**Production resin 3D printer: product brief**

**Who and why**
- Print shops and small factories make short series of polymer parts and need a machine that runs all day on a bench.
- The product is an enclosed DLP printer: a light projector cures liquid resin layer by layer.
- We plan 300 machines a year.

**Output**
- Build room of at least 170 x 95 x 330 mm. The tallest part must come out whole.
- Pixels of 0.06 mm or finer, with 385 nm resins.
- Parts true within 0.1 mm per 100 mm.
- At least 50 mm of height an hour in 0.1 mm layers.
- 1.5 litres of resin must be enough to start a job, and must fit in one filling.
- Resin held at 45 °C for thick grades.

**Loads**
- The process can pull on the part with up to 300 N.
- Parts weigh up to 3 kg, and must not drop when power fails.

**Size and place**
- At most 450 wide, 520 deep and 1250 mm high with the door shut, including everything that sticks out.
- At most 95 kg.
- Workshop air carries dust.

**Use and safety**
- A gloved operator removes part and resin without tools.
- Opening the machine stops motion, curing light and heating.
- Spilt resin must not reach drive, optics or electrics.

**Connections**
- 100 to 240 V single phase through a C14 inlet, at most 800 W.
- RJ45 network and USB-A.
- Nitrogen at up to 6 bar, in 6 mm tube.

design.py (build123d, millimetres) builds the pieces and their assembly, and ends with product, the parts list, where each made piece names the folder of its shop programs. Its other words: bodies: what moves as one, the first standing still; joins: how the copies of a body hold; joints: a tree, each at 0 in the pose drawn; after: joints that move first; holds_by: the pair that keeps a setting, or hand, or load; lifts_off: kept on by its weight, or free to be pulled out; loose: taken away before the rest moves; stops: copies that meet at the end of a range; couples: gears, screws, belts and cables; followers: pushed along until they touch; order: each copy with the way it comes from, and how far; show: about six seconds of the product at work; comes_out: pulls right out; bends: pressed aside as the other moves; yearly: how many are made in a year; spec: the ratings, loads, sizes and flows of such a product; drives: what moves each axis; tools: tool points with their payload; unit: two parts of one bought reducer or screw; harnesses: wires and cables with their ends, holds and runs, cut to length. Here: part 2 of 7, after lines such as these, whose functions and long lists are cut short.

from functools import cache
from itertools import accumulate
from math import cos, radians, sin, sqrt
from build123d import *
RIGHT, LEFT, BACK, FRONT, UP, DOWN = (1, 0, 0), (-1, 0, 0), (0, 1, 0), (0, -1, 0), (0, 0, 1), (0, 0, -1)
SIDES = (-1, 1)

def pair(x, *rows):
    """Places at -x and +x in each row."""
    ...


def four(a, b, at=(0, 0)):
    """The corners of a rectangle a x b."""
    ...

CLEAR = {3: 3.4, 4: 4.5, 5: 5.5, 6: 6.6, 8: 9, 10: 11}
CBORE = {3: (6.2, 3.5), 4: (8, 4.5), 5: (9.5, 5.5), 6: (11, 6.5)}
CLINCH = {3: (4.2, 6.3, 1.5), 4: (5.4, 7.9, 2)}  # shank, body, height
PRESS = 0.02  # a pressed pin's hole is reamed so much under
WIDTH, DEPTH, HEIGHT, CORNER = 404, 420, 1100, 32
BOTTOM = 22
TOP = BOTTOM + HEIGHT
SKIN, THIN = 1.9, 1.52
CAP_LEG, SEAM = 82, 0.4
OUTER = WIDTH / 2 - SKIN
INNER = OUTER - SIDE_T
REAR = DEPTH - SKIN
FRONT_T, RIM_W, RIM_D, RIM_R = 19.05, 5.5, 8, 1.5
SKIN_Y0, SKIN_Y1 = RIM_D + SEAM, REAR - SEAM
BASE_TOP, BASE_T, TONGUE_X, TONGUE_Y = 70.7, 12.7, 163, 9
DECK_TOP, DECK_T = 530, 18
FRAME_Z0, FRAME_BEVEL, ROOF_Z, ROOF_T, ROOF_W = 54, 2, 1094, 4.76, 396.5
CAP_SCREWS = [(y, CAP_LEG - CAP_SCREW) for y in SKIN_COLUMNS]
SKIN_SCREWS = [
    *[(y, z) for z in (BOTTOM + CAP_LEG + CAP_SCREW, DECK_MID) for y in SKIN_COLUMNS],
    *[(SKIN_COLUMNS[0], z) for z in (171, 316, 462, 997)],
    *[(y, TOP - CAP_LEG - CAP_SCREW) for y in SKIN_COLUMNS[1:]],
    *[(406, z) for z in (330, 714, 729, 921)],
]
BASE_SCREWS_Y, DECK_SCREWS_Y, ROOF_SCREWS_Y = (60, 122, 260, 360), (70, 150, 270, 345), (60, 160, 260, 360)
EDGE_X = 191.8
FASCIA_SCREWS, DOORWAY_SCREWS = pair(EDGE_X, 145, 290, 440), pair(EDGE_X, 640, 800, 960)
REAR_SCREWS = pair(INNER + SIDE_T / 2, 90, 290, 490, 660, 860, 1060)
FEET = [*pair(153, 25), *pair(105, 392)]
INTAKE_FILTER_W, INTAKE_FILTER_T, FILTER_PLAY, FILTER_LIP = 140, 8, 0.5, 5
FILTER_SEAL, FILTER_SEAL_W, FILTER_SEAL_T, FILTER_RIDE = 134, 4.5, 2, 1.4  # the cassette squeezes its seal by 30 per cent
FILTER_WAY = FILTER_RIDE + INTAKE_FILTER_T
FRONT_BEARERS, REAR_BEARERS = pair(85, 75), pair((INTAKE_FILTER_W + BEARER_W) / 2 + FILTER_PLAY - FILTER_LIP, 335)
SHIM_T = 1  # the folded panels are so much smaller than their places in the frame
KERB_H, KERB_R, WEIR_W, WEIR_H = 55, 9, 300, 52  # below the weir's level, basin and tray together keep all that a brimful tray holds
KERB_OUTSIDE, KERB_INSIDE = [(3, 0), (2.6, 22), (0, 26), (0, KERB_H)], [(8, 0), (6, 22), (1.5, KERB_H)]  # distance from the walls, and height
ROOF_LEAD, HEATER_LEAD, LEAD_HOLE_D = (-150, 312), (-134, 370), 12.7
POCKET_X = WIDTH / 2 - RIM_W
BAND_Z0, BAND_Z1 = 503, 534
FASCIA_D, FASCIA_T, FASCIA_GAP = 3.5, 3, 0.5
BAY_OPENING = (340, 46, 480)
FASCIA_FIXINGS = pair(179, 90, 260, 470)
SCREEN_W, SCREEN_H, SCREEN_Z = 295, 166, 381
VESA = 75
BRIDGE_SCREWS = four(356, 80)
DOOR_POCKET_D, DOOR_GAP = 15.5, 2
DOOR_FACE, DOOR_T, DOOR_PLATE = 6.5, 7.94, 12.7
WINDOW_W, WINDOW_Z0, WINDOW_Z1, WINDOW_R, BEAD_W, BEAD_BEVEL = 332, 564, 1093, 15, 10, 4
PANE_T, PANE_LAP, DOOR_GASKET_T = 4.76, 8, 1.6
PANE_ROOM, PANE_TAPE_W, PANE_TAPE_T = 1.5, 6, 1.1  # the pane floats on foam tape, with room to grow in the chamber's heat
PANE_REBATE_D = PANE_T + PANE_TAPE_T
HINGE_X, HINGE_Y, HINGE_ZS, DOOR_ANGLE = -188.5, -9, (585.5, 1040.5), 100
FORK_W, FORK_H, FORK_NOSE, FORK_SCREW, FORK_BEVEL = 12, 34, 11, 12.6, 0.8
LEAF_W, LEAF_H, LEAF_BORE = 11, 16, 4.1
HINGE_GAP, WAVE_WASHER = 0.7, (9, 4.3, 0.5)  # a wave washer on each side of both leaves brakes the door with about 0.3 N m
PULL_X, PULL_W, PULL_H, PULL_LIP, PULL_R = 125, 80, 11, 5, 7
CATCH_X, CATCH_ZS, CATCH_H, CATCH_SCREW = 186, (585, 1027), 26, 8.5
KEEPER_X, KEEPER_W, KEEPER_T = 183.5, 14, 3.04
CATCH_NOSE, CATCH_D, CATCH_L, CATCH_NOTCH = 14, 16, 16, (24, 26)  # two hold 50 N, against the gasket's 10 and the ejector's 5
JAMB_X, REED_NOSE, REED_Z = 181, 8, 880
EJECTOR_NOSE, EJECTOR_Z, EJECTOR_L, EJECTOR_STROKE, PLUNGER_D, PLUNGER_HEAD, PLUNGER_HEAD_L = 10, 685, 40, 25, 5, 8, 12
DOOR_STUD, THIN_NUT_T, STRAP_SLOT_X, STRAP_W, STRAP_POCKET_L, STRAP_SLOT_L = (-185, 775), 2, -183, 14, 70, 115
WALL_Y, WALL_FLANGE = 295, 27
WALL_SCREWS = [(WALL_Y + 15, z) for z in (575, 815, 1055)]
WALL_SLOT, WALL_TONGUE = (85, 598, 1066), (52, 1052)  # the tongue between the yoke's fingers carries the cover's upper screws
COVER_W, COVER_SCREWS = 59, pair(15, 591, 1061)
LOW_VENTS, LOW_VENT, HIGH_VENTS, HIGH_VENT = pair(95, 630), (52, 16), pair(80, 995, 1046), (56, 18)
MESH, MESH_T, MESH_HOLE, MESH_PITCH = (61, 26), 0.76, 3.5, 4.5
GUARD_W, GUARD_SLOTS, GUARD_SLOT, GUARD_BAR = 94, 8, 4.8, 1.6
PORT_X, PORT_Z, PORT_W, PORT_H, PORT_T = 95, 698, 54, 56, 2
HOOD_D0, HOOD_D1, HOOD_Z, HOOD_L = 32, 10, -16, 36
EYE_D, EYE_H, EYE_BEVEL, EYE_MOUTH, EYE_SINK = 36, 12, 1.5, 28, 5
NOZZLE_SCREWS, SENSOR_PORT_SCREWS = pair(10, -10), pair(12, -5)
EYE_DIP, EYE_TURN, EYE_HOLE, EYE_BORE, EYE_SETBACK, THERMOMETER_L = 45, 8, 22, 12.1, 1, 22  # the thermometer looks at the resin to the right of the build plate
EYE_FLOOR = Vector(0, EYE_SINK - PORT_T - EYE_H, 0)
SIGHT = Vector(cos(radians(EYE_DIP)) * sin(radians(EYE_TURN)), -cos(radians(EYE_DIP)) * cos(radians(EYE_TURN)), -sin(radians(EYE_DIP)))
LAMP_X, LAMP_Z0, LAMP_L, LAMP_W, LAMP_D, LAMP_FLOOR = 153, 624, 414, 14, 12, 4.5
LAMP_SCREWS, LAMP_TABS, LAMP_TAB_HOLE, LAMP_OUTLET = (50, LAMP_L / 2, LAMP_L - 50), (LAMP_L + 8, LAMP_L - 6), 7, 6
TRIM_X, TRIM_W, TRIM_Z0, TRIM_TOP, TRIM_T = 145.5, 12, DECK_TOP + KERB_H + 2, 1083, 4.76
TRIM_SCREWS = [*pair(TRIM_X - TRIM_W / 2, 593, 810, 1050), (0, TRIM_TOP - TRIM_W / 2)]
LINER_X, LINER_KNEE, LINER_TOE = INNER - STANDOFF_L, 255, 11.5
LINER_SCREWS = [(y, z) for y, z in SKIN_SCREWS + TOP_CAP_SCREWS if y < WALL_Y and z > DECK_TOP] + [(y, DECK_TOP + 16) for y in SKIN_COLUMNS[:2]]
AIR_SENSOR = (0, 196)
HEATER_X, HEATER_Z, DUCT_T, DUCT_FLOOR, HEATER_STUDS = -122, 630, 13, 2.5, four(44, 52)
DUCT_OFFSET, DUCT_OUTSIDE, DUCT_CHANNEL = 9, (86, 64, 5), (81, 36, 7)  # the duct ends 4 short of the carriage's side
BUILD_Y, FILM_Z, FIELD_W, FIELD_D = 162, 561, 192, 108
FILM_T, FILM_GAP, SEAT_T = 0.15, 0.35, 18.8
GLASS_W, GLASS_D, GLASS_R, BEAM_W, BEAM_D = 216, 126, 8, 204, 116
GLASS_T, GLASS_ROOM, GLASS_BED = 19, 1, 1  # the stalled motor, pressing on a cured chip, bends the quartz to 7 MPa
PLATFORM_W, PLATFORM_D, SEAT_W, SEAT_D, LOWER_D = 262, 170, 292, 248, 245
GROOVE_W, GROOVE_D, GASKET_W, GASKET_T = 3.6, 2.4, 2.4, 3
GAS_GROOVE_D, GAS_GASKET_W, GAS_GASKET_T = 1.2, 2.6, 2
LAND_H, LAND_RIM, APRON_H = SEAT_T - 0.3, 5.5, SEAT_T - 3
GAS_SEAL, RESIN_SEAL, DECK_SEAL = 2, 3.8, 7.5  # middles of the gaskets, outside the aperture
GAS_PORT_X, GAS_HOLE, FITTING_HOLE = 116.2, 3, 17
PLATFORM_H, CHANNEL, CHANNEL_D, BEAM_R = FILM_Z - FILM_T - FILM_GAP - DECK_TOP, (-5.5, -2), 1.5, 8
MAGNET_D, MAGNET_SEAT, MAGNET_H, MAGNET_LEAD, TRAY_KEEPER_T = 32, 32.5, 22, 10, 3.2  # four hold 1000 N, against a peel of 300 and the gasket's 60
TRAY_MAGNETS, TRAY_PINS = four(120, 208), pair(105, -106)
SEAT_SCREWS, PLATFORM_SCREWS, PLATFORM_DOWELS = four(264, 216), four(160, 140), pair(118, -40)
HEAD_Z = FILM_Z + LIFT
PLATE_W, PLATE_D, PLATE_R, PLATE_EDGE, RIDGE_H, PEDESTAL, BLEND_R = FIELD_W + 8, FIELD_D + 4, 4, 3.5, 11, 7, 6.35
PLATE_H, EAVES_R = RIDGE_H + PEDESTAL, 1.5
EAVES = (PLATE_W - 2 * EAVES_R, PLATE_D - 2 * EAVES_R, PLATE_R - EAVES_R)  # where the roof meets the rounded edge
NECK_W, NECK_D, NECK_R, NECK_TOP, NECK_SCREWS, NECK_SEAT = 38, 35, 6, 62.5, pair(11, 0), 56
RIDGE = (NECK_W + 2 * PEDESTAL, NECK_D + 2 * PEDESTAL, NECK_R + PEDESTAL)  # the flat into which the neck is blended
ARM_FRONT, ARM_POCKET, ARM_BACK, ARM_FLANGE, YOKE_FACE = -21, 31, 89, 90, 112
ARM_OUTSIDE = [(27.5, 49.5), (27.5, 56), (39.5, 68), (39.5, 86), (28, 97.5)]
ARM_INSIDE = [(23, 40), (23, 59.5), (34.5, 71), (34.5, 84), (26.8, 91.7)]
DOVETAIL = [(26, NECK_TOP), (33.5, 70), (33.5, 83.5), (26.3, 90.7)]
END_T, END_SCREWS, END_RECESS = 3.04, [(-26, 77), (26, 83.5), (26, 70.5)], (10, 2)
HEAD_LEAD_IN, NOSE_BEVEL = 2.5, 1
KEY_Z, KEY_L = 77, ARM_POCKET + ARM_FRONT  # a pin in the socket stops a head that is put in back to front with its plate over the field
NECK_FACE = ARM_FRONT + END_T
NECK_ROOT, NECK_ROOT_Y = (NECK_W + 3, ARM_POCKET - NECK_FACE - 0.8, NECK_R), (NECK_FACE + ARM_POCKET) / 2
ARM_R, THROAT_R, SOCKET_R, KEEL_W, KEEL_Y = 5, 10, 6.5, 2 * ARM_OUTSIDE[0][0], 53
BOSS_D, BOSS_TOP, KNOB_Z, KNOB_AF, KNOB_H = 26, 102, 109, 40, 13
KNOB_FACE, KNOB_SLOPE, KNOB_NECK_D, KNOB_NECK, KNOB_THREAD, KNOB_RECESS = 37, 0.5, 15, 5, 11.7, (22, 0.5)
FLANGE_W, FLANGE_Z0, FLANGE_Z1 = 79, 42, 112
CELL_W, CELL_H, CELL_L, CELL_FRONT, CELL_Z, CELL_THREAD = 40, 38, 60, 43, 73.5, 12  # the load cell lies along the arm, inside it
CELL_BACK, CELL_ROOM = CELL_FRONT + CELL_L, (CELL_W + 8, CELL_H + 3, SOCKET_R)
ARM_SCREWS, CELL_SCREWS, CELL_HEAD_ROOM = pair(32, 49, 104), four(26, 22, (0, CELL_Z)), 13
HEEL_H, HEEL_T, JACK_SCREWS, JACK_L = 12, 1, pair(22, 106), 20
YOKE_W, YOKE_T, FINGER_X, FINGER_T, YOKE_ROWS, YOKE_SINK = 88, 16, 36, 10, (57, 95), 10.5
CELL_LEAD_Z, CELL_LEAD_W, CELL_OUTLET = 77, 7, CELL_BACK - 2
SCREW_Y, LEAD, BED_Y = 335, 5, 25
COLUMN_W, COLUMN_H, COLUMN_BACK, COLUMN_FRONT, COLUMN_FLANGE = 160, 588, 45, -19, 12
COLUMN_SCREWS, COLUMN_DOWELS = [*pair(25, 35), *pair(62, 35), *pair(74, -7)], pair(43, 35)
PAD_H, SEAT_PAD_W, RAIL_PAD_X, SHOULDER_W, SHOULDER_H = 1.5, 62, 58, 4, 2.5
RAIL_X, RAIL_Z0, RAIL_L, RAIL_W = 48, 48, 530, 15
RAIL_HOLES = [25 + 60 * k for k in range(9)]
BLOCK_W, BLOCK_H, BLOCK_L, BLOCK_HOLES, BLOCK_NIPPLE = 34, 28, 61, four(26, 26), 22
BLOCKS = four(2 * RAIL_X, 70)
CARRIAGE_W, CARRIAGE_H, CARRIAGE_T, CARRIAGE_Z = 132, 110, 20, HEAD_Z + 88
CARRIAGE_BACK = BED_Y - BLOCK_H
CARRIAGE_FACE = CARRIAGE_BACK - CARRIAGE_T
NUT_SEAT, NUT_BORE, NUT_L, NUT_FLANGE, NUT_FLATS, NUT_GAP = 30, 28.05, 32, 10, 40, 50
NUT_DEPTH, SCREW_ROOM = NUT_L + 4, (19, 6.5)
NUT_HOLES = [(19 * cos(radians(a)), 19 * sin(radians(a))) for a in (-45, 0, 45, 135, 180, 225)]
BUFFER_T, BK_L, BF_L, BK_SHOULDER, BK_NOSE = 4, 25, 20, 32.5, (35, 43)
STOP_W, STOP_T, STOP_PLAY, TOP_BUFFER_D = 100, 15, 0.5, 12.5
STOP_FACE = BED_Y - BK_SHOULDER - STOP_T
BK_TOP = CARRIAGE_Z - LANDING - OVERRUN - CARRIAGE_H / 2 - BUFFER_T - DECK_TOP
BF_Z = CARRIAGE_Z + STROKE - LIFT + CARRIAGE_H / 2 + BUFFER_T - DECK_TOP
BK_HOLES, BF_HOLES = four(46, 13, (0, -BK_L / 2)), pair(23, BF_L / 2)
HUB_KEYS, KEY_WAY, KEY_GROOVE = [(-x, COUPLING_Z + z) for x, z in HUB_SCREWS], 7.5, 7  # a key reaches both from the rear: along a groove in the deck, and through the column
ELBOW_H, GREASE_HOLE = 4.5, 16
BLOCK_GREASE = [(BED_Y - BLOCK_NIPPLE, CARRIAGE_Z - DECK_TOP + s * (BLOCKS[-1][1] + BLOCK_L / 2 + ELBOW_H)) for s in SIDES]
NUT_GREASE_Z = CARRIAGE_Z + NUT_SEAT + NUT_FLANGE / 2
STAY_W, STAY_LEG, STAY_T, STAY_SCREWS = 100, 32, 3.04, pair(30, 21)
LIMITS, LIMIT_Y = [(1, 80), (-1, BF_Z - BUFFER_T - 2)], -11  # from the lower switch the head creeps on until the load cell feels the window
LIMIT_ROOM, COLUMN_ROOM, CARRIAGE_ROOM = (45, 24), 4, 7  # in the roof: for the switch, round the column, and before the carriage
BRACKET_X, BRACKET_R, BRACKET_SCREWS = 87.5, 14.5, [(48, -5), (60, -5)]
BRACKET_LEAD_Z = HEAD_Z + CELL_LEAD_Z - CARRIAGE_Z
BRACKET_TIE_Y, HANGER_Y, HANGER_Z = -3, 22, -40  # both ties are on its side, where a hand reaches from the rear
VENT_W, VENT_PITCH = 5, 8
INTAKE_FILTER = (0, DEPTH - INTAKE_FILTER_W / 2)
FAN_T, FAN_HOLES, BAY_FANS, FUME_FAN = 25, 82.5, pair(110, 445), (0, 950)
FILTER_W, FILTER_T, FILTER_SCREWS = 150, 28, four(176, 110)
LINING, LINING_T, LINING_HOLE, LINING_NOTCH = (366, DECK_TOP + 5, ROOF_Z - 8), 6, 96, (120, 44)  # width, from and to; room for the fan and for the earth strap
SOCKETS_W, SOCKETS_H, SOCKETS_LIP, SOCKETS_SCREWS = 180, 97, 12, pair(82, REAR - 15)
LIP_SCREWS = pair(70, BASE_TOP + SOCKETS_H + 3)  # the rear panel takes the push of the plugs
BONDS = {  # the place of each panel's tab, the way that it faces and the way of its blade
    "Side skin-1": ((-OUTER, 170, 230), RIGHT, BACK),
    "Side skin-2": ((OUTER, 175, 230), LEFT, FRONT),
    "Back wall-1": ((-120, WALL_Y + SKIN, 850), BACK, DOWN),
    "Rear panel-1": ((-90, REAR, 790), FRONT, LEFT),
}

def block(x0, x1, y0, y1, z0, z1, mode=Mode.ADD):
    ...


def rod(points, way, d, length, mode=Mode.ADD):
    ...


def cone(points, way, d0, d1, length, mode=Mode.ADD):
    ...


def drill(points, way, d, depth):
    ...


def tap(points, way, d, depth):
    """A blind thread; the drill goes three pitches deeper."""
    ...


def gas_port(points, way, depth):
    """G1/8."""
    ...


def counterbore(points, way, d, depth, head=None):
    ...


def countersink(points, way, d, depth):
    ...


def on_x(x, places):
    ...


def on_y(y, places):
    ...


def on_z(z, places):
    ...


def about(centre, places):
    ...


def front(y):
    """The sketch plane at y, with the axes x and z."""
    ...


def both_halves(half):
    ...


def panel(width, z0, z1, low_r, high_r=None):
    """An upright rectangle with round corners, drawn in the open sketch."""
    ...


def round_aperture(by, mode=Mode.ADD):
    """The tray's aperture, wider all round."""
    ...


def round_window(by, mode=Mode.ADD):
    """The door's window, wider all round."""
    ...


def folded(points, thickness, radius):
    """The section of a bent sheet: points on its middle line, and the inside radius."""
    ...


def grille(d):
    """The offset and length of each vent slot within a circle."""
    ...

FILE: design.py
def make_roof_plate():
    with BuildPart() as roof:
        block(-ROOF_W / 2, ROOF_W / 2, FRONT_T, REAR, 0, ROOF_T)
        with BuildSketch():
            panel(COLUMN_W + 2 * COLUMN_ROOM, SCREW_Y + CARRIAGE_FACE - CARRIAGE_ROOM, SCREW_Y + COLUMN_BACK + COLUMN_ROOM, 5)
            with Locations((-COLUMN_W / 2, SCREW_Y + LIMIT_Y)):
                RectangleRounded(2 * LIMIT_ROOM[0], LIMIT_ROOM[1], 5)
        extrude(amount=ROOF_T, mode=Mode.SUBTRACT)
        countersink(on_z(ROOF_T, pair(EDGE_X, *ROOF_SCREWS_Y)), DOWN, 4, ROOF_T)
        drill(on_z(0, [AIR_SENSOR]), UP, 8, ROOF_T)
        drill(on_z(0, about((0, SCREW_Y + COLUMN_BACK), STAY_SCREWS)), UP, 5, ROOF_T)
        drill(on_z(0, [ROOF_LEAD]), UP, LEAD_HOLE_D, ROOF_T)
    return roof.part


def make_column_stay():
    """Ties the column's top to the roof, z = 0; its screws have play, and are tightened last."""
    t = STAY_T / 2
    with BuildPart() as stay:
        extrude(Plane.YZ * folded([(t, -STAY_LEG), (t, -t), (STAY_LEG, -t)], STAY_T, STAY_T), STAY_W / 2, both=True)
        drill([(x, 0, -v) for x, v in STAY_SCREWS], BACK, 5, STAY_T)
        drill(on_z(0, STAY_SCREWS), DOWN, CLINCH[4][0], STAY_T)
    return stay.part


def chamber_floor(levels):
    """The room between liners, back wall and surround, drawn in from them at each height."""
    x = LINER_X - THIN
    with BuildPart() as room:
        for inset, z in levels:
            with BuildSketch(Plane.XY.offset(z)):
                Polygon(*both_halves([(x, FRONT_T), (x, LINER_KNEE), (x - LINER_TOE + THIN / 2, WALL_Y)]))
                offset(amount=-inset, kind=Kind.INTERSECTION)
                fillet(vertices(), KERB_R - inset / 2)
        loft(ruled=True)
    return room.part


def make_spill_kerb():
    """Bonded to the deck, with its lip against the walls, it makes the floor a basin of 2.8 litres, or 1.1 round the seated tray. More runs over the weir and out at the door."""
    with BuildPart() as kerb:
        add(chamber_floor(KERB_OUTSIDE))
        add(chamber_floor(KERB_INSIDE), mode=Mode.SUBTRACT)
        block(-WEIR_W / 2, WEIR_W / 2, 0, BUILD_Y, WEIR_H, KERB_H, Mode.SUBTRACT)
    return kerb.part


# ================================================================ Skins
def make_side_skin():
    with BuildPart() as skin:
        block(0, SKIN, SKIN_Y0, SKIN_Y1, BOTTOM + CAP_LEG + SEAM / 2, TOP - CAP_LEG - SEAM / 2)
        drill(on_x(0, SKIN_SCREWS), RIGHT, 5, SKIN)
    return skin.part


def cap(way):
    """A sheet with two rolled corners; its outside is z = 0 and its legs point up (1) or down (-1)."""
    x, leg, web = OUTER + SKIN / 2, way * (CAP_LEG - SEAM / 2), way * SKIN / 2
    extrude(front(SKIN_Y0) * folded([(-x, leg), (-x, web), (x, web), (x, leg)], SKIN, CORNER - SKIN), SKIN_Y1 - SKIN_Y0, BACK)
    drill([(-WIDTH / 2, y, way * z) for y, z in CAP_SCREWS], RIGHT, 5, WIDTH)


def make_top_cap():
    with BuildPart() as part:
        cap(-1)
    return part.part


def make_bottom_cap():
    with BuildPart() as part:
        cap(1)
        drill(on_z(0, FEET), UP, 13, SKIN)
        drill(on_z(0, FRONT_BEARERS + REAR_BEARERS), UP, CLEAR[10], SKIN)  # for the anchor bolts
        with BuildSketch():  # air intake
            with Locations(INTAKE_FILTER):
                with GridLocations(64, VENT_PITCH, 2, 15):
                    SlotOverall(58, VENT_W)
        extrude(amount=SKIN, mode=Mode.SUBTRACT)
    return part.part


def make_filter_seal():
    """Foam round the air intake; the filter's frame lies on it."""
    with BuildPart() as seal:
        with BuildSketch():
            RectangleRounded(FILTER_SEAL, FILTER_SEAL, 3)
            RectangleRounded(FILTER_SEAL - 2 * FILTER_SEAL_W, FILTER_SEAL - 2 * FILTER_SEAL_W, 2, mode=Mode.SUBTRACT)
        extrude(amount=FILTER_SEAL_T)
    return seal.part


def make_rear_panel():
    with BuildPart() as rear:
        with BuildSketch(front(0)):
            panel(WIDTH, BOTTOM, TOP, CORNER)
            with Locations((0, BASE_TOP + SOCKETS_H / 2)):
                RectangleRounded(SOCKETS_W - 16, SOCKETS_H - 14, 5, mode=Mode.SUBTRACT)
            with Locations((0, BOTTOM)):  # the intake filter slides in here
                RectangleRounded(INTAKE_FILTER_W + 2 * FILTER_PLAY, 2 * (SKIN + FILTER_WAY + FILTER_PLAY), 1, mode=Mode.SUBTRACT)
            for v, length in grille(86):
                with Locations(*[(x, z + v) for x, z in [*BAY_FANS, FUME_FAN]]):
                    SlotOverall(length, VENT_W, mode=Mode.SUBTRACT)
        extrude(amount=SKIN, dir=BACK)
        drill(on_y(0, REAR_SCREWS + LIP_SCREWS), BACK, 5, SKIN)
        drill(on_y(0, [p for fan in [*BAY_FANS, FUME_FAN] for p in four(FAN_HOLES, FAN_HOLES, fan)]), BACK, CLEAR[5], SKIN)
        drill(on_y(0, about(FUME_FAN, FILTER_SCREWS)), BACK, CLINCH[4][0], SKIN)
    return rear.part


def make_rear_lining():
    """Closed-cell foam on the only single wall of the heated space; it halves the loss there."""
    with BuildPart() as lining:
        with BuildSketch(front(0)):
            panel(*LINING, 5)
            with Locations(FUME_FAN):
                RectangleRounded(LINING_HOLE, LINING_HOLE, 6, mode=Mode.SUBTRACT)
            with Locations((-LINING[0] / 2, BONDS["Rear panel-1"][0][2])):
                RectangleRounded(2 * LINING_NOTCH[0], LINING_NOTCH[1], 6, mode=Mode.SUBTRACT)
        extrude(amount=LINING_T, dir=FRONT)
        drill(on_y(0, about(FUME_FAN, FILTER_SCREWS)), FRONT, 14, LINING_T)
    return lining.part


def make_filter_cover():
    x, foot, web = FILTER_W / 2 + 1 + THIN / 2, THIN / 2, FILTER_T + THIN / 2
    with BuildPart() as cover:
        hat = [(-x - 20, foot), (-x, foot), (-x, web), (x, web), (x, foot), (x + 20, foot)]
        extrude(folded(hat, THIN, THIN), FILTER_W / 2, both=True)
        z = FILTER_W / 2 + 2.5  # lips above and below the cassette
        extrude(Plane.YZ * folded([(web - 12, -z), (web, -z), (web, z), (web - 12, z)], THIN, THIN), FILTER_W / 2 - 5, both=True)
        with BuildSketch(front(FILTER_T)):
            with GridLocations(62, 10, 2, 13):
                SlotOverall(56, VENT_W)
        extrude(amount=THIN, dir=BACK, mode=Mode.SUBTRACT)
        drill(on_y(0, FILTER_SCREWS), BACK, 5, THIN)
    return cover.part


# ================================================================ Front and door
def make_surround():
    with BuildPart() as surround:
        with BuildSketch(front(0)):
            panel(WIDTH, BOTTOM, TOP, CORNER)
        extrude(amount=RIM_D, dir=BACK)
        fillet(surround.faces().sort_by(Axis.Y)[0].edges(), RIM_R)
        with BuildSketch(front(RIM_D)):  # the skins lap over this step
            panel(WIDTH - 4.2, BOTTOM + 2.1, TOP - 2.1, CORNER - 2.1)
        extrude(amount=FRONT_T - RIM_D, dir=BACK)
        with BuildSketch(front(0)):
            panel(2 * POCKET_X, BAND_Z1, TOP - RIM_W, 5, CORNER - RIM_W)
        extrude(amount=DOOR_POCKET_D, dir=BACK, mode=Mode.SUBTRACT)
        with BuildSketch(front(0)):
            panel(2 * POCKET_X, BOTTOM + RIM_W, BAND_Z0, CORNER - RIM_W, 3.2)
        extrude(amount=FASCIA_D, dir=BACK, mode=Mode.SUBTRACT)
        with BuildSketch(front(0)):
            panel(*BAY_OPENING, 10)
            round_window(2)
            with Locations((STRAP_SLOT_X, DOOR_STUD[1] - STRAP_SLOT_L / 2)):  # outside the gasket, for the door's earth strap
                SlotCenterToCenter(STRAP_SLOT_L, STRAP_W, rotation=90)
        extrude(amount=FRONT_T, dir=BACK, mode=Mode.SUBTRACT)
        countersink(on_y(FASCIA_D, FASCIA_SCREWS), BACK, 4, FRONT_T)
        tap(on_y(FASCIA_D, FASCIA_FIXINGS), BACK, 4, 8)
        countersink(on_y(DOOR_POCKET_D, DOORWAY_SCREWS), BACK, 4, FRONT_T)
        countersink([(HINGE_X, FRONT_T, z + s * FORK_SCREW) for z in HINGE_ZS for s in SIDES], FRONT, 4, FRONT_T - DOOR_POCKET_D)
        drill([(KEEPER_X, DOOR_POCKET_D, z) for z in CATCH_ZS], BACK, CATCH_NOSE, FRONT_T)
        drill([(JAMB_X, DOOR_POCKET_D, EJECTOR_Z)], BACK, EJECTOR_NOSE, FRONT_T)
        drill([(JAMB_X, DOOR_POCKET_D, REED_Z)], BACK, REED_NOSE, FRONT_T)
        tap(on_y(FRONT_T, about((0, SCREEN_Z), BRIDGE_SCREWS)), FRONT, 4, 10)
    return surround.part


def make_fascia():
    with BuildPart() as fascia:
        with BuildSketch(front(0)):
            panel(2 * (POCKET_X - FASCIA_GAP), BOTTOM + RIM_W + FASCIA_GAP, BAND_Z0 - FASCIA_GAP, CORNER - RIM_W - FASCIA_GAP, 2.7)
            with Locations((0, SCREEN_Z)):
                RectangleRounded(SCREEN_W + 0.6, SCREEN_H + 0.6, 1.3, mode=Mode.SUBTRACT)
        extrude(amount=FASCIA_T, dir=FRONT)
        drill(on_y(0, FASCIA_FIXINGS), FRONT, 5, FASCIA_T)
    return fascia.part


def make_screen_bridge():
    with BuildPart() as bridge:
        with BuildSketch(front(0)):
            RectangleRounded(370, 104, 5)
            with Locations(*pair(108, 0)):
                RectangleRounded(100, 54, 10, mode=Mode.SUBTRACT)
        extrude(amount=SKIN, dir=BACK)
        drill(on_y(0, BRIDGE_SCREWS + four(VESA, VESA)), BACK, CLEAR[4], SKIN)
    return bridge.part


def make_door_frame():
    """The back face is y = 0. Fingers hooked under its lower edge pull it off the catch magnets, with or without power."""
    edge, pull = POCKET_X - DOOR_GAP, (PULL_X, BAND_Z1 + DOOR_GAP)
    with BuildPart() as door:
        with BuildSketch(front(0)):
            panel(2 * edge, BAND_Z1 + DOOR_GAP, TOP - RIM_W - DOOR_GAP, 3, CORNER - RIM_W - DOOR_GAP)
        extrude(amount=DOOR_T, dir=FRONT)
        with BuildSketch(front(-DOOR_T)):
            round_window(BEAD_W)
        extrude(amount=DOOR_PLATE - DOOR_T, dir=FRONT)
        chamfer(door.faces().sort_by(Axis.Y)[0].edges(), BEAD_BEVEL)
        with BuildSketch(front(0)):
            round_window(0)
            with Locations(*[(-edge, z + s * (LEAF_H + FORK_H + 2) / 4) for z in HINGE_ZS for s in SIDES]):
                RectangleRounded(2 * (edge + HINGE_X + FORK_W / 2 + 2), (FORK_H + 2 - LEAF_H) / 2, 1.7)
            with Locations(pull):
                RectangleRounded(PULL_W, 2 * PULL_H, PULL_R)
        extrude(amount=DOOR_PLATE, dir=FRONT, mode=Mode.SUBTRACT)
        with BuildSketch(front(0)):
            round_window(PANE_LAP + PANE_ROOM)
        extrude(amount=PANE_REBATE_D, dir=FRONT, mode=Mode.SUBTRACT)
        with BuildSketch(front(0)):
            with Locations((DOOR_STUD[0], DOOR_STUD[1] - STRAP_POCKET_L / 2)):  # left bare for the earth strap's ring
                SlotCenterToCenter(STRAP_POCKET_L, STRAP_W, rotation=90)
            with Locations(pull):  # the hollow behind the pull's lip
                RectangleRounded(PULL_W, 2 * (PULL_H + PULL_LIP), PULL_R)
        extrude(amount=PANE_T, dir=FRONT, mode=Mode.SUBTRACT)
        drill(on_y(0, [DOOR_STUD]), FRONT, 4, DOOR_T)  # the stud's flush head lies under the paint
        with BuildSketch(front(0)):
            with Locations(*[(KEEPER_X, z) for z in CATCH_ZS]):
                RectangleRounded(KEEPER_W + 0.4, CATCH_H + 0.4, 2.6)
        extrude(amount=KEEPER_T, dir=FRONT, mode=Mode.SUBTRACT)
        drill([(CATCH_X, 0, z + s * CATCH_SCREW) for z in CATCH_ZS for s in SIDES], FRONT, CLEAR[3], DOOR_T)
        countersink([(HINGE_X, 0, z) for z in HINGE_ZS], FRONT, 4, DOOR_T)
        drill([(JAMB_X, 0, REED_Z)], FRONT, 6.1, 3)
    return door.part


def make_door_pane():
    with BuildPart() as pane:
        with BuildSketch(front(0)):
            round_window(PANE_LAP)
        extrude(amount=PANE_T, dir=FRONT)
    return pane.part


def make_door_gasket():
    """Soft open-cell foam; it keeps the ultraviolet in."""
    with BuildPart() as gasket:
        with BuildSketch(front(0)):
            round_window(7)
            round_window(3, Mode.SUBTRACT)
        extrude(amount=DOOR_GASKET_T, dir=FRONT)
    return gasket.part


def make_hinge_fork():
    """About the pin. The leaf meets the edge of the front wall when the door is wide open."""
    past = radians(DOOR_ANGLE - 90)
    wall = (LEAF_W / 2 + FORK_W / 2 * sin(past)) / cos(past)
    foot = DOOR_POCKET_D - HINGE_Y
    with BuildPart() as fork:
        block(-FORK_W / 2, FORK_W / 2, -FORK_NOSE, foot, -FORK_H / 2, FORK_H / 2)
        chamfer(fork.edges().filter_by(Axis.Z).group_by(Axis.Y)[0], FORK_BEVEL)
        block(-FORK_W, FORK_W, -wall, foot, -LEAF_H / 2 - HINGE_GAP, LEAF_H / 2 + HINGE_GAP, Mode.SUBTRACT)
        drill([(0, 0, FORK_H / 2)], DOWN, 4 - PRESS, FORK_H)
        tap([(0, foot, s * FORK_SCREW) for s in SIDES], FRONT, 4, 10)
    return fork.part


def make_hinge_leaf():
    foot = DOOR_FACE - HINGE_Y
    with BuildPart() as leaf:
        with BuildSketch():
            Circle(LEAF_W / 2)
            Rectangle(LEAF_W, foot, align=(Align.CENTER, Align.MIN))
            Circle(LEAF_BORE / 2, mode=Mode.SUBTRACT)
        extrude(amount=LEAF_H / 2, both=True)
        tap([(0, foot, 0)], FRONT, 4, 9)
    return leaf.part


def make_catch_plate():
    with BuildPart() as plate:
        with BuildSketch(front(0)):
            RectangleRounded(9, CATCH_H, 2)
        extrude(amount=THIN, dir=FRONT)
        drill([(0, 0, s * CATCH_SCREW) for s in SIDES], FRONT, CLEAR[3], THIN)
    return plate.part


def make_door_keeper():
    with BuildPart() as keeper:
        with BuildSketch(front(0)):
            RectangleRounded(KEEPER_W, CATCH_H, 2.5)
        extrude(amount=KEEPER_T, dir=FRONT)
        drill([(CATCH_X - KEEPER_X, 0, s * CATCH_SCREW) for s in SIDES], FRONT, 3, KEEPER_T)
    return keeper.part


# ================================================================ Chamber
def liner(side):
    """The face on the standoffs is x = 0."""
    with BuildPart() as wall:
        plan = [(-THIN / 2, FRONT_T + 0.3), (-THIN / 2, LINER_KNEE), (-LINER_TOE, WALL_Y - 0.6)]
        extrude(Plane.XY.offset(DECK_TOP + 0.3) * folded(plan, THIN, THIN), ROOF_Z - DECK_TOP - 0.6, UP)
        drill(on_x(0, LINER_SCREWS), LEFT, 5, THIN)
        if side < 0:
            mirror(about=Plane.YZ, mode=Mode.REPLACE)
    return wall.part


def make_liner_right():
    return liner(1)


def make_liner_left():
    return liner(-1)


def make_back_wall():
    """The face toward the chamber is y = 0."""
    x, nozzle, sensor = INNER - SHIM_T - SKIN / 2, (-PORT_X, PORT_Z), (PORT_X, PORT_Z)
    eye = EYE_FLOOR + SIGHT * ((SKIN / 2 - EYE_FLOOR.Y) / SIGHT.Y)
    with BuildPart() as wall:
        plan = [(-x, WALL_FLANGE), (-x, SKIN / 2), (x, SKIN / 2), (x, WALL_FLANGE)]
        extrude(Plane.XY.offset(DECK_TOP + 0.3) * folded(plan, SKIN, SKIN), ROOF_Z - DECK_TOP - 0.6, UP)
        with BuildSketch(front(0)):
            panel(*WALL_SLOT, 3)
            with Locations((0, WALL_TONGUE[1])):
                RectangleRounded(WALL_TONGUE[0], 30, 3, align=(Align.CENTER, Align.MIN), mode=Mode.SUBTRACT)
            with Locations(*LOW_VENTS):
                SlotOverall(*LOW_VENT)
            with Locations(*HIGH_VENTS):
                SlotOverall(*HIGH_VENT)
            with Locations(nozzle):
                Circle(9)
            with Locations((PORT_X + eye.X, PORT_Z + eye.Z)):
                Circle(EYE_HOLE / 2)
        extrude(amount=SKIN, dir=BACK, mode=Mode.SUBTRACT)
        lamps = pair(LAMP_X, *[LAMP_Z0 + z for z in LAMP_SCREWS])
        drill(on_y(0, TRIM_SCREWS + lamps + about(nozzle, NOZZLE_SCREWS) + about(sensor, SENSOR_PORT_SCREWS)), BACK, CLEAR[3], SKIN)
        drill(on_y(0, COVER_SCREWS), BACK, CLINCH[3][0], SKIN)
        drill(on_y(0, pair(LAMP_X, *[LAMP_Z0 + z for z in LAMP_TABS])), BACK, LAMP_TAB_HOLE, SKIN)
        drill(on_y(0, about((HEATER_X, HEATER_Z), HEATER_STUDS)), BACK, 4, SKIN)
        drill([(-INNER, y - WALL_Y, z) for y, z in WALL_SCREWS], RIGHT, 5, 2 * INNER)
    return wall.part


def make_vent_screen():
    """Keeps splashes of resin, and fingers, from what lies behind the wall."""
    (length, width), rise = HIGH_VENT, MESH_PITCH * sin(radians(60))
    with BuildPart() as screen:
        with BuildSketch(front(0)):
            SlotOverall(*MESH)
            rows = int(width / 2 / rise)
            for row in range(-rows, rows + 1):
                with Locations((0, row * rise)):
                    with GridLocations(MESH_PITCH, 0, int(length / MESH_PITCH) - abs(row), 1):
                        Circle(MESH_HOLE / 2, mode=Mode.SUBTRACT)
        extrude(amount=MESH_T, dir=BACK)
    return screen.part


def make_heater_guard():
    """Stainless, clamped between wall and heater duct. Each of its short bars bears 65 N, and 550 mm2 of the vent stay open."""
    with BuildPart() as guard:
        with BuildSketch(front(0)):
            with Locations((DUCT_OFFSET, 0)):
                RectangleRounded(GUARD_W, *DUCT_OUTSIDE[1:])
            with Locations((LOW_VENTS[0][0] - HEATER_X, 0)):
                with GridLocations(GUARD_SLOT + GUARD_BAR, 0, GUARD_SLOTS, 1):
                    RectangleRounded(GUARD_SLOT, LOW_VENT[1], 1, mode=Mode.SUBTRACT)
        extrude(amount=THIN, dir=BACK)
        drill(on_y(0, HEATER_STUDS), BACK, CLEAR[4], THIN)
    return guard.part


def make_wall_trim():
    with BuildPart() as trim:
        with BuildSketch(front(0)):
            panel(2 * TRIM_X, TRIM_Z0, TRIM_TOP, 2, 6)
            with Locations((0, TRIM_TOP - TRIM_W)):
                RectangleRounded(2 * (TRIM_X - TRIM_W), HEIGHT, 16, align=(Align.CENTER, Align.MAX), mode=Mode.SUBTRACT)
        extrude(amount=TRIM_T, dir=FRONT)
        drill(on_y(0, TRIM_SCREWS), FRONT, 3, TRIM_T)
    return trim.part


def make_column_cover():
    with BuildPart() as cover:
        with BuildSketch(front(0)):
            panel(COVER_W, COVER_SCREWS[0][1] - 5, COVER_SCREWS[-1][1] + 7, 3)  # its foot stays clear of the kerb
        extrude(amount=SKIN, dir=FRONT)
        drill(on_y(0, COVER_SCREWS), FRONT, CLEAR[3], SKIN)
        drill([(0, 0, NUT_GREASE_Z)], FRONT, GREASE_HOLE, SKIN)
    return cover.part


def make_lamp_channel():
    with BuildPart() as channel:
        block(-LAMP_W / 2, LAMP_W / 2, -LAMP_D, 0, 0, LAMP_L)
        block(-4, 4, -LAMP_D, -LAMP_FLOOR, 0, LAMP_L, Mode.SUBTRACT)
        drill([(0, 0, z) for z in LAMP_SCREWS], FRONT, 3, LAMP_FLOOR)
        drill([(0, 0, LAMP_TABS[1])], FRONT, LAMP_TAB_HOLE, LAMP_FLOOR)
    return channel.part


def port_plate():
    with BuildSketch(front(0)) as outline:
        RectangleRounded(PORT_W, PORT_H, 8)
    extrude(outline.sketch, PORT_T, FRONT)


def make_gas_nozzle():
    """A hood that turns the purge gas down over the tray."""
    with BuildPart() as nozzle:
        cone([(0, -PORT_T, HOOD_Z)], UP, HOOD_D0, HOOD_D1, HOOD_L)
        split(bisect_by=front(-PORT_T), keep=Keep.TOP)
        port_plate()
        gas_port([(0, 0, 0)], FRONT, 7)
        drill([(0, -9, HOOD_Z)], UP, 7, 15)
        cone([(0, -9, HOOD_Z)], UP, 11, 7, 2, Mode.SUBTRACT)
        tap(on_y(0, NOZZLE_SCREWS), FRONT, 3, 5)
    return nozzle.part


def make_sensor_port():
    with BuildPart() as port:
        port_plate()
        rod([(0, -PORT_T, 0)], FRONT, EYE_D, EYE_H)
        chamfer(port.faces().sort_by(Axis.Y)[0].edges(), EYE_BEVEL)
        cone([(0, -PORT_T - EYE_H, 0)], BACK, EYE_MOUTH, EYE_MOUTH - 2 * EYE_SINK, EYE_SINK, Mode.SUBTRACT)
        drill([EYE_FLOOR + SIGHT * EYE_D / 2], -SIGHT, EYE_BORE, PORT_H)
        tap(on_y(0, SENSOR_PORT_SCREWS), FRONT, 3, 5)
    return port.part


def make_heater_duct():
    """Leads the heater's air to the lower left vent."""
    with BuildPart() as duct:
        with BuildSketch(front(0)):
            with Locations((DUCT_OFFSET, 0)):
                RectangleRounded(*DUCT_OUTSIDE)
        extrude(amount=DUCT_T, dir=BACK)
        with BuildSketch(front(0)):
            with Locations((DUCT_OFFSET, 0)):
                RectangleRounded(*DUCT_CHANNEL)
        extrude(amount=DUCT_T - DUCT_FLOOR, dir=BACK, mode=Mode.SUBTRACT)
        with BuildSketch(front(0)):
            RectangleRounded(56, 34, 7)
        extrude(amount=DUCT_T, dir=BACK, mode=Mode.SUBTRACT)
        drill(on_y(0, HEATER_STUDS), BACK, CLEAR[4], DUCT_T)
    return duct.part


# ================================================================ Z axis
def column_section(stock=0):
    """The extruded channel, with raised pads for the rails and the bearing units; stock is left on what is milled."""
    x, inside, web, bed = COLUMN_W / 2, COLUMN_W / 2 - COLUMN_FLANGE, BED_Y + PAD_H, BED_Y - stock
    shoulder = RAIL_X - RAIL_W / 2  # the master rail lies against it
    left = [(-x, COLUMN_BACK), (-x, COLUMN_FRONT), (-inside, COLUMN_FRONT), (-inside, web), (-RAIL_PAD_X, web), (-RAIL_PAD_X, bed)]
    pads = [(SHOULDER_W / 2 - shoulder, bed), (SHOULDER_W / 2 - shoulder, web), (-SEAT_PAD_W / 2, web), (-SEAT_PAD_W / 2, bed), (SEAT_PAD_W / 2, bed), (SEAT_PAD_W / 2, web)]
    ridge = [(shoulder - SHOULDER_W, web), (shoulder - SHOULDER_W, BED_Y - SHOULDER_H), (shoulder + stock, BED_Y - SHOULDER_H), (shoulder + stock, bed)]
    with BuildSketch() as section:
        Polygon(*left, *pads, *ridge, *[(-u, v) for u, v in reversed(left)])
        fillet(vertices().filter_by(lambda v: abs(v.X) > RAIL_PAD_X + 1), 2)
    return section.sketch

def make_column():
    x = COLUMN_W / 2
    with BuildPart() as column:
        extrude(column_section(), COLUMN_H, UP)
        tap(on_y(BED_Y, pair(RAIL_X, *[RAIL_Z0 + z for z in RAIL_HOLES])), BACK, 4, 12)
        tap(on_y(BED_Y, about((0, BK_TOP), BK_HOLES) + about((0, BF_Z), BF_HOLES)), BACK, 6, 14)
        tap(on_z(0, COLUMN_SCREWS), UP, 6, 15)
        drill(on_z(0, COLUMN_DOWELS), UP, 6.02, 10)
        tap([(u, COLUMN_BACK, ROOF_Z - DECK_TOP - v) for u, v in STAY_SCREWS], FRONT, 4, 9)
        drill(on_y(COLUMN_BACK, HUB_KEYS[1:]), FRONT, KEY_WAY, COLUMN_BACK - BED_Y)
        for s in SIDES:
            drill(on_x(s * x, BLOCK_GREASE), (-s, 0, 0), GREASE_HOLE, COLUMN_FLANGE)
        for s, z in LIMITS:
            drill([(s * x, LIMIT_Y, z)], (-s, 0, 0), 8, COLUMN_FLANGE)  # M8 x 1
    return column.part


def make_carriage():
    z, datum, side, foot = CARRIAGE_H / 2, RAIL_X - BLOCK_W / 2, NUT_GAP / 2 - 1, NUT_SEAT - NUT_L
    with BuildPart() as carriage:
        with BuildSketch(front(CARRIAGE_FACE)):
            RectangleRounded(CARRIAGE_W, CARRIAGE_H, 3)
        extrude(amount=CARRIAGE_T, dir=BACK)
        block(-side, side, CARRIAGE_BACK, 21, foot, NUT_SEAT)
        with BuildSketch(front(CARRIAGE_BACK)):  # the master blocks lie against this shoulder
            Polygon((side, -z), (datum, -z), (datum, z), (side, z), (side, NUT_SEAT), (0, NUT_SEAT), (0, foot), (side, foot))
            fillet(vertices().filter_by(lambda v: v.X == side and v.Y == foot), 6.5)
        extrude(amount=SHOULDER_H, dir=BACK)
        with BuildSketch(front(CARRIAGE_BACK)):  # room for the screw
            with Locations((0, foot)):
                RectangleRounded(SCREW_ROOM[0], CARRIAGE_H, 3.3, align=(Align.CENTER, Align.MAX))
        extrude(amount=SCREW_ROOM[1], dir=FRONT, mode=Mode.SUBTRACT)
        block(-NUT_GAP / 2, NUT_GAP / 2, CARRIAGE_FACE, BED_Y, NUT_SEAT, z, Mode.SUBTRACT)
        drill([(0, 0, NUT_SEAT)], DOWN, NUT_BORE, NUT_DEPTH)  # nut housing 16
        tap(on_z(NUT_SEAT, NUT_HOLES), DOWN, 5, 12)
        counterbore(on_y(CARRIAGE_FACE, [p for b in BLOCKS for p in about(b, BLOCK_HOLES)]), BACK, 4, CARRIAGE_T)
        tap(on_y(CARRIAGE_FACE, pair(FINGER_X, *[HEAD_Z + row - CARRIAGE_Z for row in YOKE_ROWS])), BACK, 5, 14)
        tap(on_y(CARRIAGE_FACE, BRACKET_SCREWS), BACK, 3, 8)
    return carriage.part


def make_buffer():
    with BuildPart() as buffer:
        with BuildSketch():
            with Locations((0, BED_Y - 1)):
                RectangleRounded(60, 42, 2, align=(Align.CENTER, Align.MAX))
            with Locations((0, BED_Y)):
                SlotCenterToCenter(2 * BED_Y, 20, rotation=90, mode=Mode.SUBTRACT)
        extrude(amount=BUFFER_T)
    return buffer.part


def make_stop_bar():
    """Lies across the end bearing, under its screws, and backs the top buffer over both shoulders of the carriage."""
    notch = BK_NOSE[0] / 2 + STOP_PLAY
    with BuildPart() as bar:
        block(-STOP_W / 2, STOP_W / 2, STOP_FACE, STOP_FACE + STOP_T, 0, BF_L)
        block(-notch, notch, BED_Y - BK_NOSE[1] - STOP_PLAY, BED_Y, 0, BF_L, Mode.SUBTRACT)
        drill(on_y(STOP_FACE, BF_HOLES), BACK, CLEAR[6], STOP_T)
    return bar.part


def make_top_buffer():
    """The carriage meets 625 mm2 of it: 2.2 MPa at the motor's stall."""
    with BuildPart() as buffer:
        with BuildSketch():
            panel(STOP_W, STOP_FACE, STOP_FACE + TOP_BUFFER_D, 2)
        extrude(amount=BUFFER_T)
    return buffer.part


def make_cable_bracket():
    """Carries the load cell's cable round the column to its loop."""
    x, y, low = BRACKET_X, CARRIAGE_FACE - THIN / 2, BRACKET_LEAD_Z - 9
    with BuildPart() as bracket:
        extrude(Plane.XY * folded([(RAIL_X - 5, y), (x, y), (x, HANGER_Y + 10)], THIN, BRACKET_R), -low, DOWN)
        block(x - THIN / 2, x + THIN / 2, HANGER_Y - 10, HANGER_Y + 10, HANGER_Z - 8, low)
        drill(on_y(CARRIAGE_FACE, BRACKET_SCREWS), FRONT, CLEAR[3], THIN)
        for s in SIDES:  # for cable ties
            drill(on_x(x - THIN, [(BRACKET_TIE_Y, BRACKET_LEAD_Z + s * 4), (HANGER_Y + s * 4, HANGER_Z)]), RIGHT, 3.2, 2 * THIN)
    return bracket.part


def make_yoke():
    """Its fingers pass the column cover on both sides; the load cell's cable lies in the gap of the right one."""
    back, reach = YOKE_FACE + YOKE_T, SCREW_Y + CARRIAGE_FACE - BUILD_Y
    with BuildPart() as yoke:
        block(-YOKE_W / 2, YOKE_W / 2, YOKE_FACE, back, FLANGE_Z0, FLANGE_Z1)
        chamfer(yoke.edges().filter_by(Axis.Y), 3)
        for s in SIDES:
            block(s * FINGER_X - FINGER_T / 2, s * FINGER_X + FINGER_T / 2, back, reach, FLANGE_Z0, FLANGE_Z1)
        block(0, YOKE_W, back, reach, CELL_LEAD_Z - CELL_LEAD_W / 2, CELL_LEAD_Z + CELL_LEAD_W / 2, Mode.SUBTRACT)
        drill([(FINGER_X, YOKE_FACE, CELL_LEAD_Z)], BACK, CELL_LEAD_W - 1, YOKE_T)
        counterbore(on_y(YOKE_FACE, pair(FINGER_X, *YOKE_ROWS)), BACK, 5, reach - YOKE_FACE, YOKE_SINK)
        drill(on_y(YOKE_FACE, CELL_SCREWS), BACK, CELL_HEAD_ROOM, CBORE[6][1])  # room for the heads of the cell's screws
        tap(on_y(YOKE_FACE, ARM_SCREWS), BACK, 4, 10)
    return yoke.part


# ================================================================ Arm and head
def arm_section():
    with BuildSketch() as section:
        Polygon(*both_halves(ARM_OUTSIDE))
        fillet(vertices().filter_by(lambda v: v.Y > ARM_OUTSIDE[1][1]), ARM_R)
        fillet(vertices().filter_by(lambda v: v.Y == ARM_OUTSIDE[1][1]), THROAT_R)
    return section.sketch


def cell_room(y0, y1):
    """Cuts the hollow in which the load cell lies, free on all sides."""
    with BuildSketch(front(y0)) as hollow:
        with Locations((0, CELL_Z)):
            RectangleRounded(*CELL_ROOM)
    extrude(hollow.sketch, y1 - y0, BACK, mode=Mode.SUBTRACT)


def make_arm_flange():
    """Carries the load cell's fixed end, and stands on the yoke by a heel and two jack screws. With the build plate flat on the window, these set the pitch, and the play of the four screws the roll."""
    with BuildPart() as flange:
        with BuildSketch(front(ARM_FLANGE)):
            panel(FLANGE_W, FLANGE_Z0, FLANGE_Z1, ARM_R)
        extrude(amount=YOKE_FACE - ARM_FLANGE, dir=BACK)
        block(-FLANGE_W, FLANGE_W, YOKE_FACE - HEEL_T, YOKE_FACE, FLANGE_Z0 + HEEL_H, FLANGE_Z1, Mode.SUBTRACT)
        cell_room(ARM_FLANGE, CELL_BACK)
        block(0, FLANGE_W, ARM_FLANGE, CELL_BACK, CELL_LEAD_Z - CELL_LEAD_W / 2, CELL_LEAD_Z + CELL_LEAD_W / 2, Mode.SUBTRACT)  # for the cable's outlet
        with BuildSketch(front(ARM_FLANGE)):
            with Locations((FLANGE_W / 2, CELL_LEAD_Z)):
                SlotCenterToCenter(FLANGE_W - 2 * FINGER_X, CELL_LEAD_W)
        extrude(amount=YOKE_FACE - ARM_FLANGE, dir=BACK, mode=Mode.SUBTRACT)
        for places, d in ((ARM_SCREWS, CLEAR[4]), (JACK_SCREWS, 5), (CELL_SCREWS, CLEAR[6])):
            drill(on_y(ARM_FLANGE, places), BACK, d, YOKE_FACE - ARM_FLANGE)
    return flange.part


def make_arm():
    """It hangs on the load cell's free end alone, so that every upright force on the head passes through the cell."""
    under, top = ARM_OUTSIDE[0][1], ARM_OUTSIDE[-1][1]
    with BuildPart() as arm:
        extrude(front(ARM_FRONT) * arm_section(), ARM_BACK - ARM_FRONT, BACK)
        chamfer(arm.faces().sort_by(Axis.Y)[0].edges(), NOSE_BEVEL)
        with BuildSketch(front(ARM_FRONT)):  # dovetail socket
            Polygon(*both_halves(ARM_INSIDE))
            fillet(vertices().filter_by(lambda v: v.Y > ARM_INSIDE[1][1]), SOCKET_R)
        extrude(amount=ARM_POCKET - ARM_FRONT, dir=BACK, mode=Mode.SUBTRACT)
        block(-KEEL_W / 2, KEEL_W / 2, KEEL_Y, ARM_BACK, FLANGE_Z0, under)
        cell_room(CELL_FRONT, ARM_BACK)
        rod([(0, 0, top)], UP, BOSS_D, BOSS_TOP - top)
        drill([(0, 0, BOSS_TOP)], DOWN, 8, BOSS_TOP - ARM_INSIDE[-1][1])
        counterbore(on_y(ARM_POCKET, CELL_SCREWS), BACK, 6, CELL_FRONT - ARM_POCKET)
        drill([(0, ARM_POCKET, KEY_Z)], BACK, 6 - PRESS, CELL_FRONT - ARM_POCKET)
    return arm.part


def make_knob():
    with BuildPart() as knob:
        with BuildSketch():
            RegularPolygon(KNOB_AF / 2, 6, major_radius=False)
            fillet(vertices(), 3)
        extrude(amount=KNOB_H)
        with BuildSketch(Plane.XZ):  # turned chamfers on both faces
            r, run = KNOB_FACE / 2, 6
            Polygon((0, 0), (r, 0), (r + run, run * KNOB_SLOPE), (r + run, KNOB_H - run * KNOB_SLOPE), (r, KNOB_H), (0, KNOB_H))
        revolve(axis=Axis.Z, mode=Mode.INTERSECT)
        rod([(0, 0, 0)], DOWN, KNOB_NECK_D, KNOB_NECK)
        tap([(0, 0, -KNOB_NECK)], UP, 8, KNOB_THREAD)
        drill([(0, 0, KNOB_H)], DOWN, *KNOB_RECESS)
    return knob.part


def make_build_plate():
    """A low hipped roof, from which the resin drains."""
    with BuildPart() as plate:
        with BuildSketch():
            RectangleRounded(PLATE_W, PLATE_D, PLATE_R)
        extrude(amount=PLATE_EDGE)
        fillet(plate.faces().sort_by(Axis.Z)[-1].edges(), EAVES_R)
        with BuildSketch(Plane.XY.offset(PLATE_EDGE)):
            RectangleRounded(*EAVES)
        with BuildSketch(Plane.XY.offset(RIDGE_H)):
            RectangleRounded(*RIDGE)
        loft(ruled=True)
        with BuildSketch(Plane.XY.offset(RIDGE_H)):
            RectangleRounded(NECK_W, NECK_D, NECK_R)
        extrude(amount=PEDESTAL)
        fillet(plate.faces().filter_by(Plane.XY).sort_by(Axis.Z)[-2].inner_wires()[0].edges(), BLEND_R)
        tap(on_z(PLATE_H, NECK_SCREWS), DOWN, 4, 8.5)
    return plate.part


def dovetail_section():
    with BuildSketch() as section:
        Polygon(*both_halves(DOVETAIL))
        fillet(vertices().filter_by(lambda v: v.Y > NECK_TOP), ARM_R)
    return section.sketch


def make_head_neck():
    with BuildPart() as neck:
        extrude(front(NECK_FACE) * dovetail_section(), ARM_POCKET - NECK_FACE, BACK)
        chamfer(neck.faces().sort_by(Axis.Y)[-1].edges().sort_by(Axis.Z)[1:], HEAD_LEAD_IN)
        with BuildSketch(Plane.XY.offset(PLATE_H)):
            RectangleRounded(NECK_W, NECK_D, NECK_R)
        with BuildSketch(Plane.XY.offset(NECK_TOP)):
            with Locations((0, NECK_ROOT_Y)):
                RectangleRounded(*NECK_ROOT)
        loft(ruled=True)
        top = DOVETAIL[-1][1]
        counterbore(on_z(top, NECK_SCREWS), DOWN, 4, top, top - NECK_SEAT)
        tap(on_y(NECK_FACE, END_SCREWS[:1]), BACK, 4, 9)
        tap(on_y(NECK_FACE, END_SCREWS[1:]), BACK, 3, 8)
        drill([(0, ARM_POCKET, KEY_Z)], FRONT, 9, KEY_L + 1)
    return neck.part


def make_head_end_plate():
    with BuildPart() as plate:
        with BuildSketch(front(0)):
            Polygon(*both_halves(DOVETAIL))
            fillet(vertices(), 5)
        extrude(amount=END_T, dir=FRONT)
        drill(on_y(0, END_SCREWS[:1]), FRONT, CLEAR[4], END_T)
        drill(on_y(-END_T, END_SCREWS[:1]), BACK, *END_RECESS)
        countersink(on_y(-END_T, END_SCREWS[1:]), BACK, 3, END_T)
    return plate.part


# ================================================================ Window and tray
def make_window_platform():
    """Stands on z = 0. Gas rises through the port into the channel round the raised part."""
    with BuildPart() as platform:
        with BuildSketch():
            RectangleRounded(PLATFORM_W, PLATFORM_D, 10)
        extrude(amount=APRON_H)
        with BuildSketch():
            round_aperture(LAND_RIM)
        extrude(amount=LAND_H)
        with BuildSketch(Plane.XY.offset(LAND_H)):
            round_aperture(CHANNEL[1])
        extrude(amount=-CHANNEL_D, mode=Mode.SUBTRACT)
        with BuildSketch():
            round_aperture(CHANNEL[0])
        extrude(amount=PLATFORM_H)
        with BuildSketch(Plane.XY.offset(LAND_H)):
            round_aperture(GAS_SEAL + GROOVE_W / 2)
            round_aperture(GAS_SEAL - GROOVE_W / 2, Mode.SUBTRACT)
        extrude(amount=-GAS_GROOVE_D, mode=Mode.SUBTRACT)
        with BuildSketch():
            round_aperture(DECK_SEAL + GROOVE_W / 2)
            round_aperture(DECK_SEAL - GROOVE_W / 2, Mode.SUBTRACT)
        extrude(amount=GROOVE_D, mode=Mode.SUBTRACT)
        with BuildSketch(Plane.XY.offset(PLATFORM_H)):
            RectangleRounded(GLASS_W + 2 * GLASS_ROOM, GLASS_D + 2 * GLASS_ROOM, GLASS_R + GLASS_ROOM)
        extrude(amount=-GLASS_T - GLASS_BED, mode=Mode.SUBTRACT)
        with BuildSketch():
            RectangleRounded(BEAM_W, BEAM_D, BEAM_R)
        extrude(amount=PLATFORM_H, mode=Mode.SUBTRACT)
        gas_port([(GAS_PORT_X, 0, 0)], UP, 9)
        drill([(GAS_PORT_X, 0, 0)], UP, GAS_HOLE, SEAT_T)
        tap(on_z(0, PLATFORM_SCREWS), UP, 5, 9.5)
        drill(on_z(0, PLATFORM_DOWELS), UP, 6.02, 10)
    return platform.part


def make_window():
    with BuildPart() as window:
        with BuildSketch():
            RectangleRounded(GLASS_W, GLASS_D, GLASS_R)
        extrude(amount=-GLASS_T)
    return window.part


def make_window_bed():
    """The quartz is bonded on it, flush with the platform's top."""
    with BuildPart() as bed:
        with BuildSketch():
            RectangleRounded(GLASS_W, GLASS_D, GLASS_R)
            RectangleRounded(BEAM_W, BEAM_D, BEAM_R, mode=Mode.SUBTRACT)
        extrude(amount=GLASS_BED)
    return bed.part


def make_tray_seat():
    """Laminate: it passes 0.3 W/K from the tray to the deck."""
    with BuildPart() as seat:
        with BuildSketch():
            RectangleRounded(SEAT_W, SEAT_D, 12)
            RectangleRounded(PLATFORM_W + 1, PLATFORM_D + 1, 10.5, mode=Mode.SUBTRACT)
        extrude(amount=SEAT_T)
        counterbore(on_z(SEAT_T, SEAT_SCREWS), DOWN, 5, SEAT_T)
        drill(on_z(SEAT_T, TRAY_MAGNETS), DOWN, MAGNET_SEAT, SEAT_T)
        drill(on_z(SEAT_T, TRAY_PINS), DOWN, 6 - PRESS, 10)
    return seat.part


def ring_gasket(middle, width, thickness):
    with BuildPart() as gasket:
        with BuildSketch():
            round_aperture(middle + width / 2)
            round_aperture(middle - width / 2, Mode.SUBTRACT)
        extrude(amount=thickness)
    return gasket.part


def make_gas_gasket():
    """Soft closed-cell foam, 30 kPa at a quarter's squeeze: 60 N seat the tray."""
    return ring_gasket(GAS_SEAL, GAS_GASKET_W, GAS_GASKET_T)


def make_resin_gasket():
    return ring_gasket(RESIN_SEAL, GASKET_W, GASKET_T)
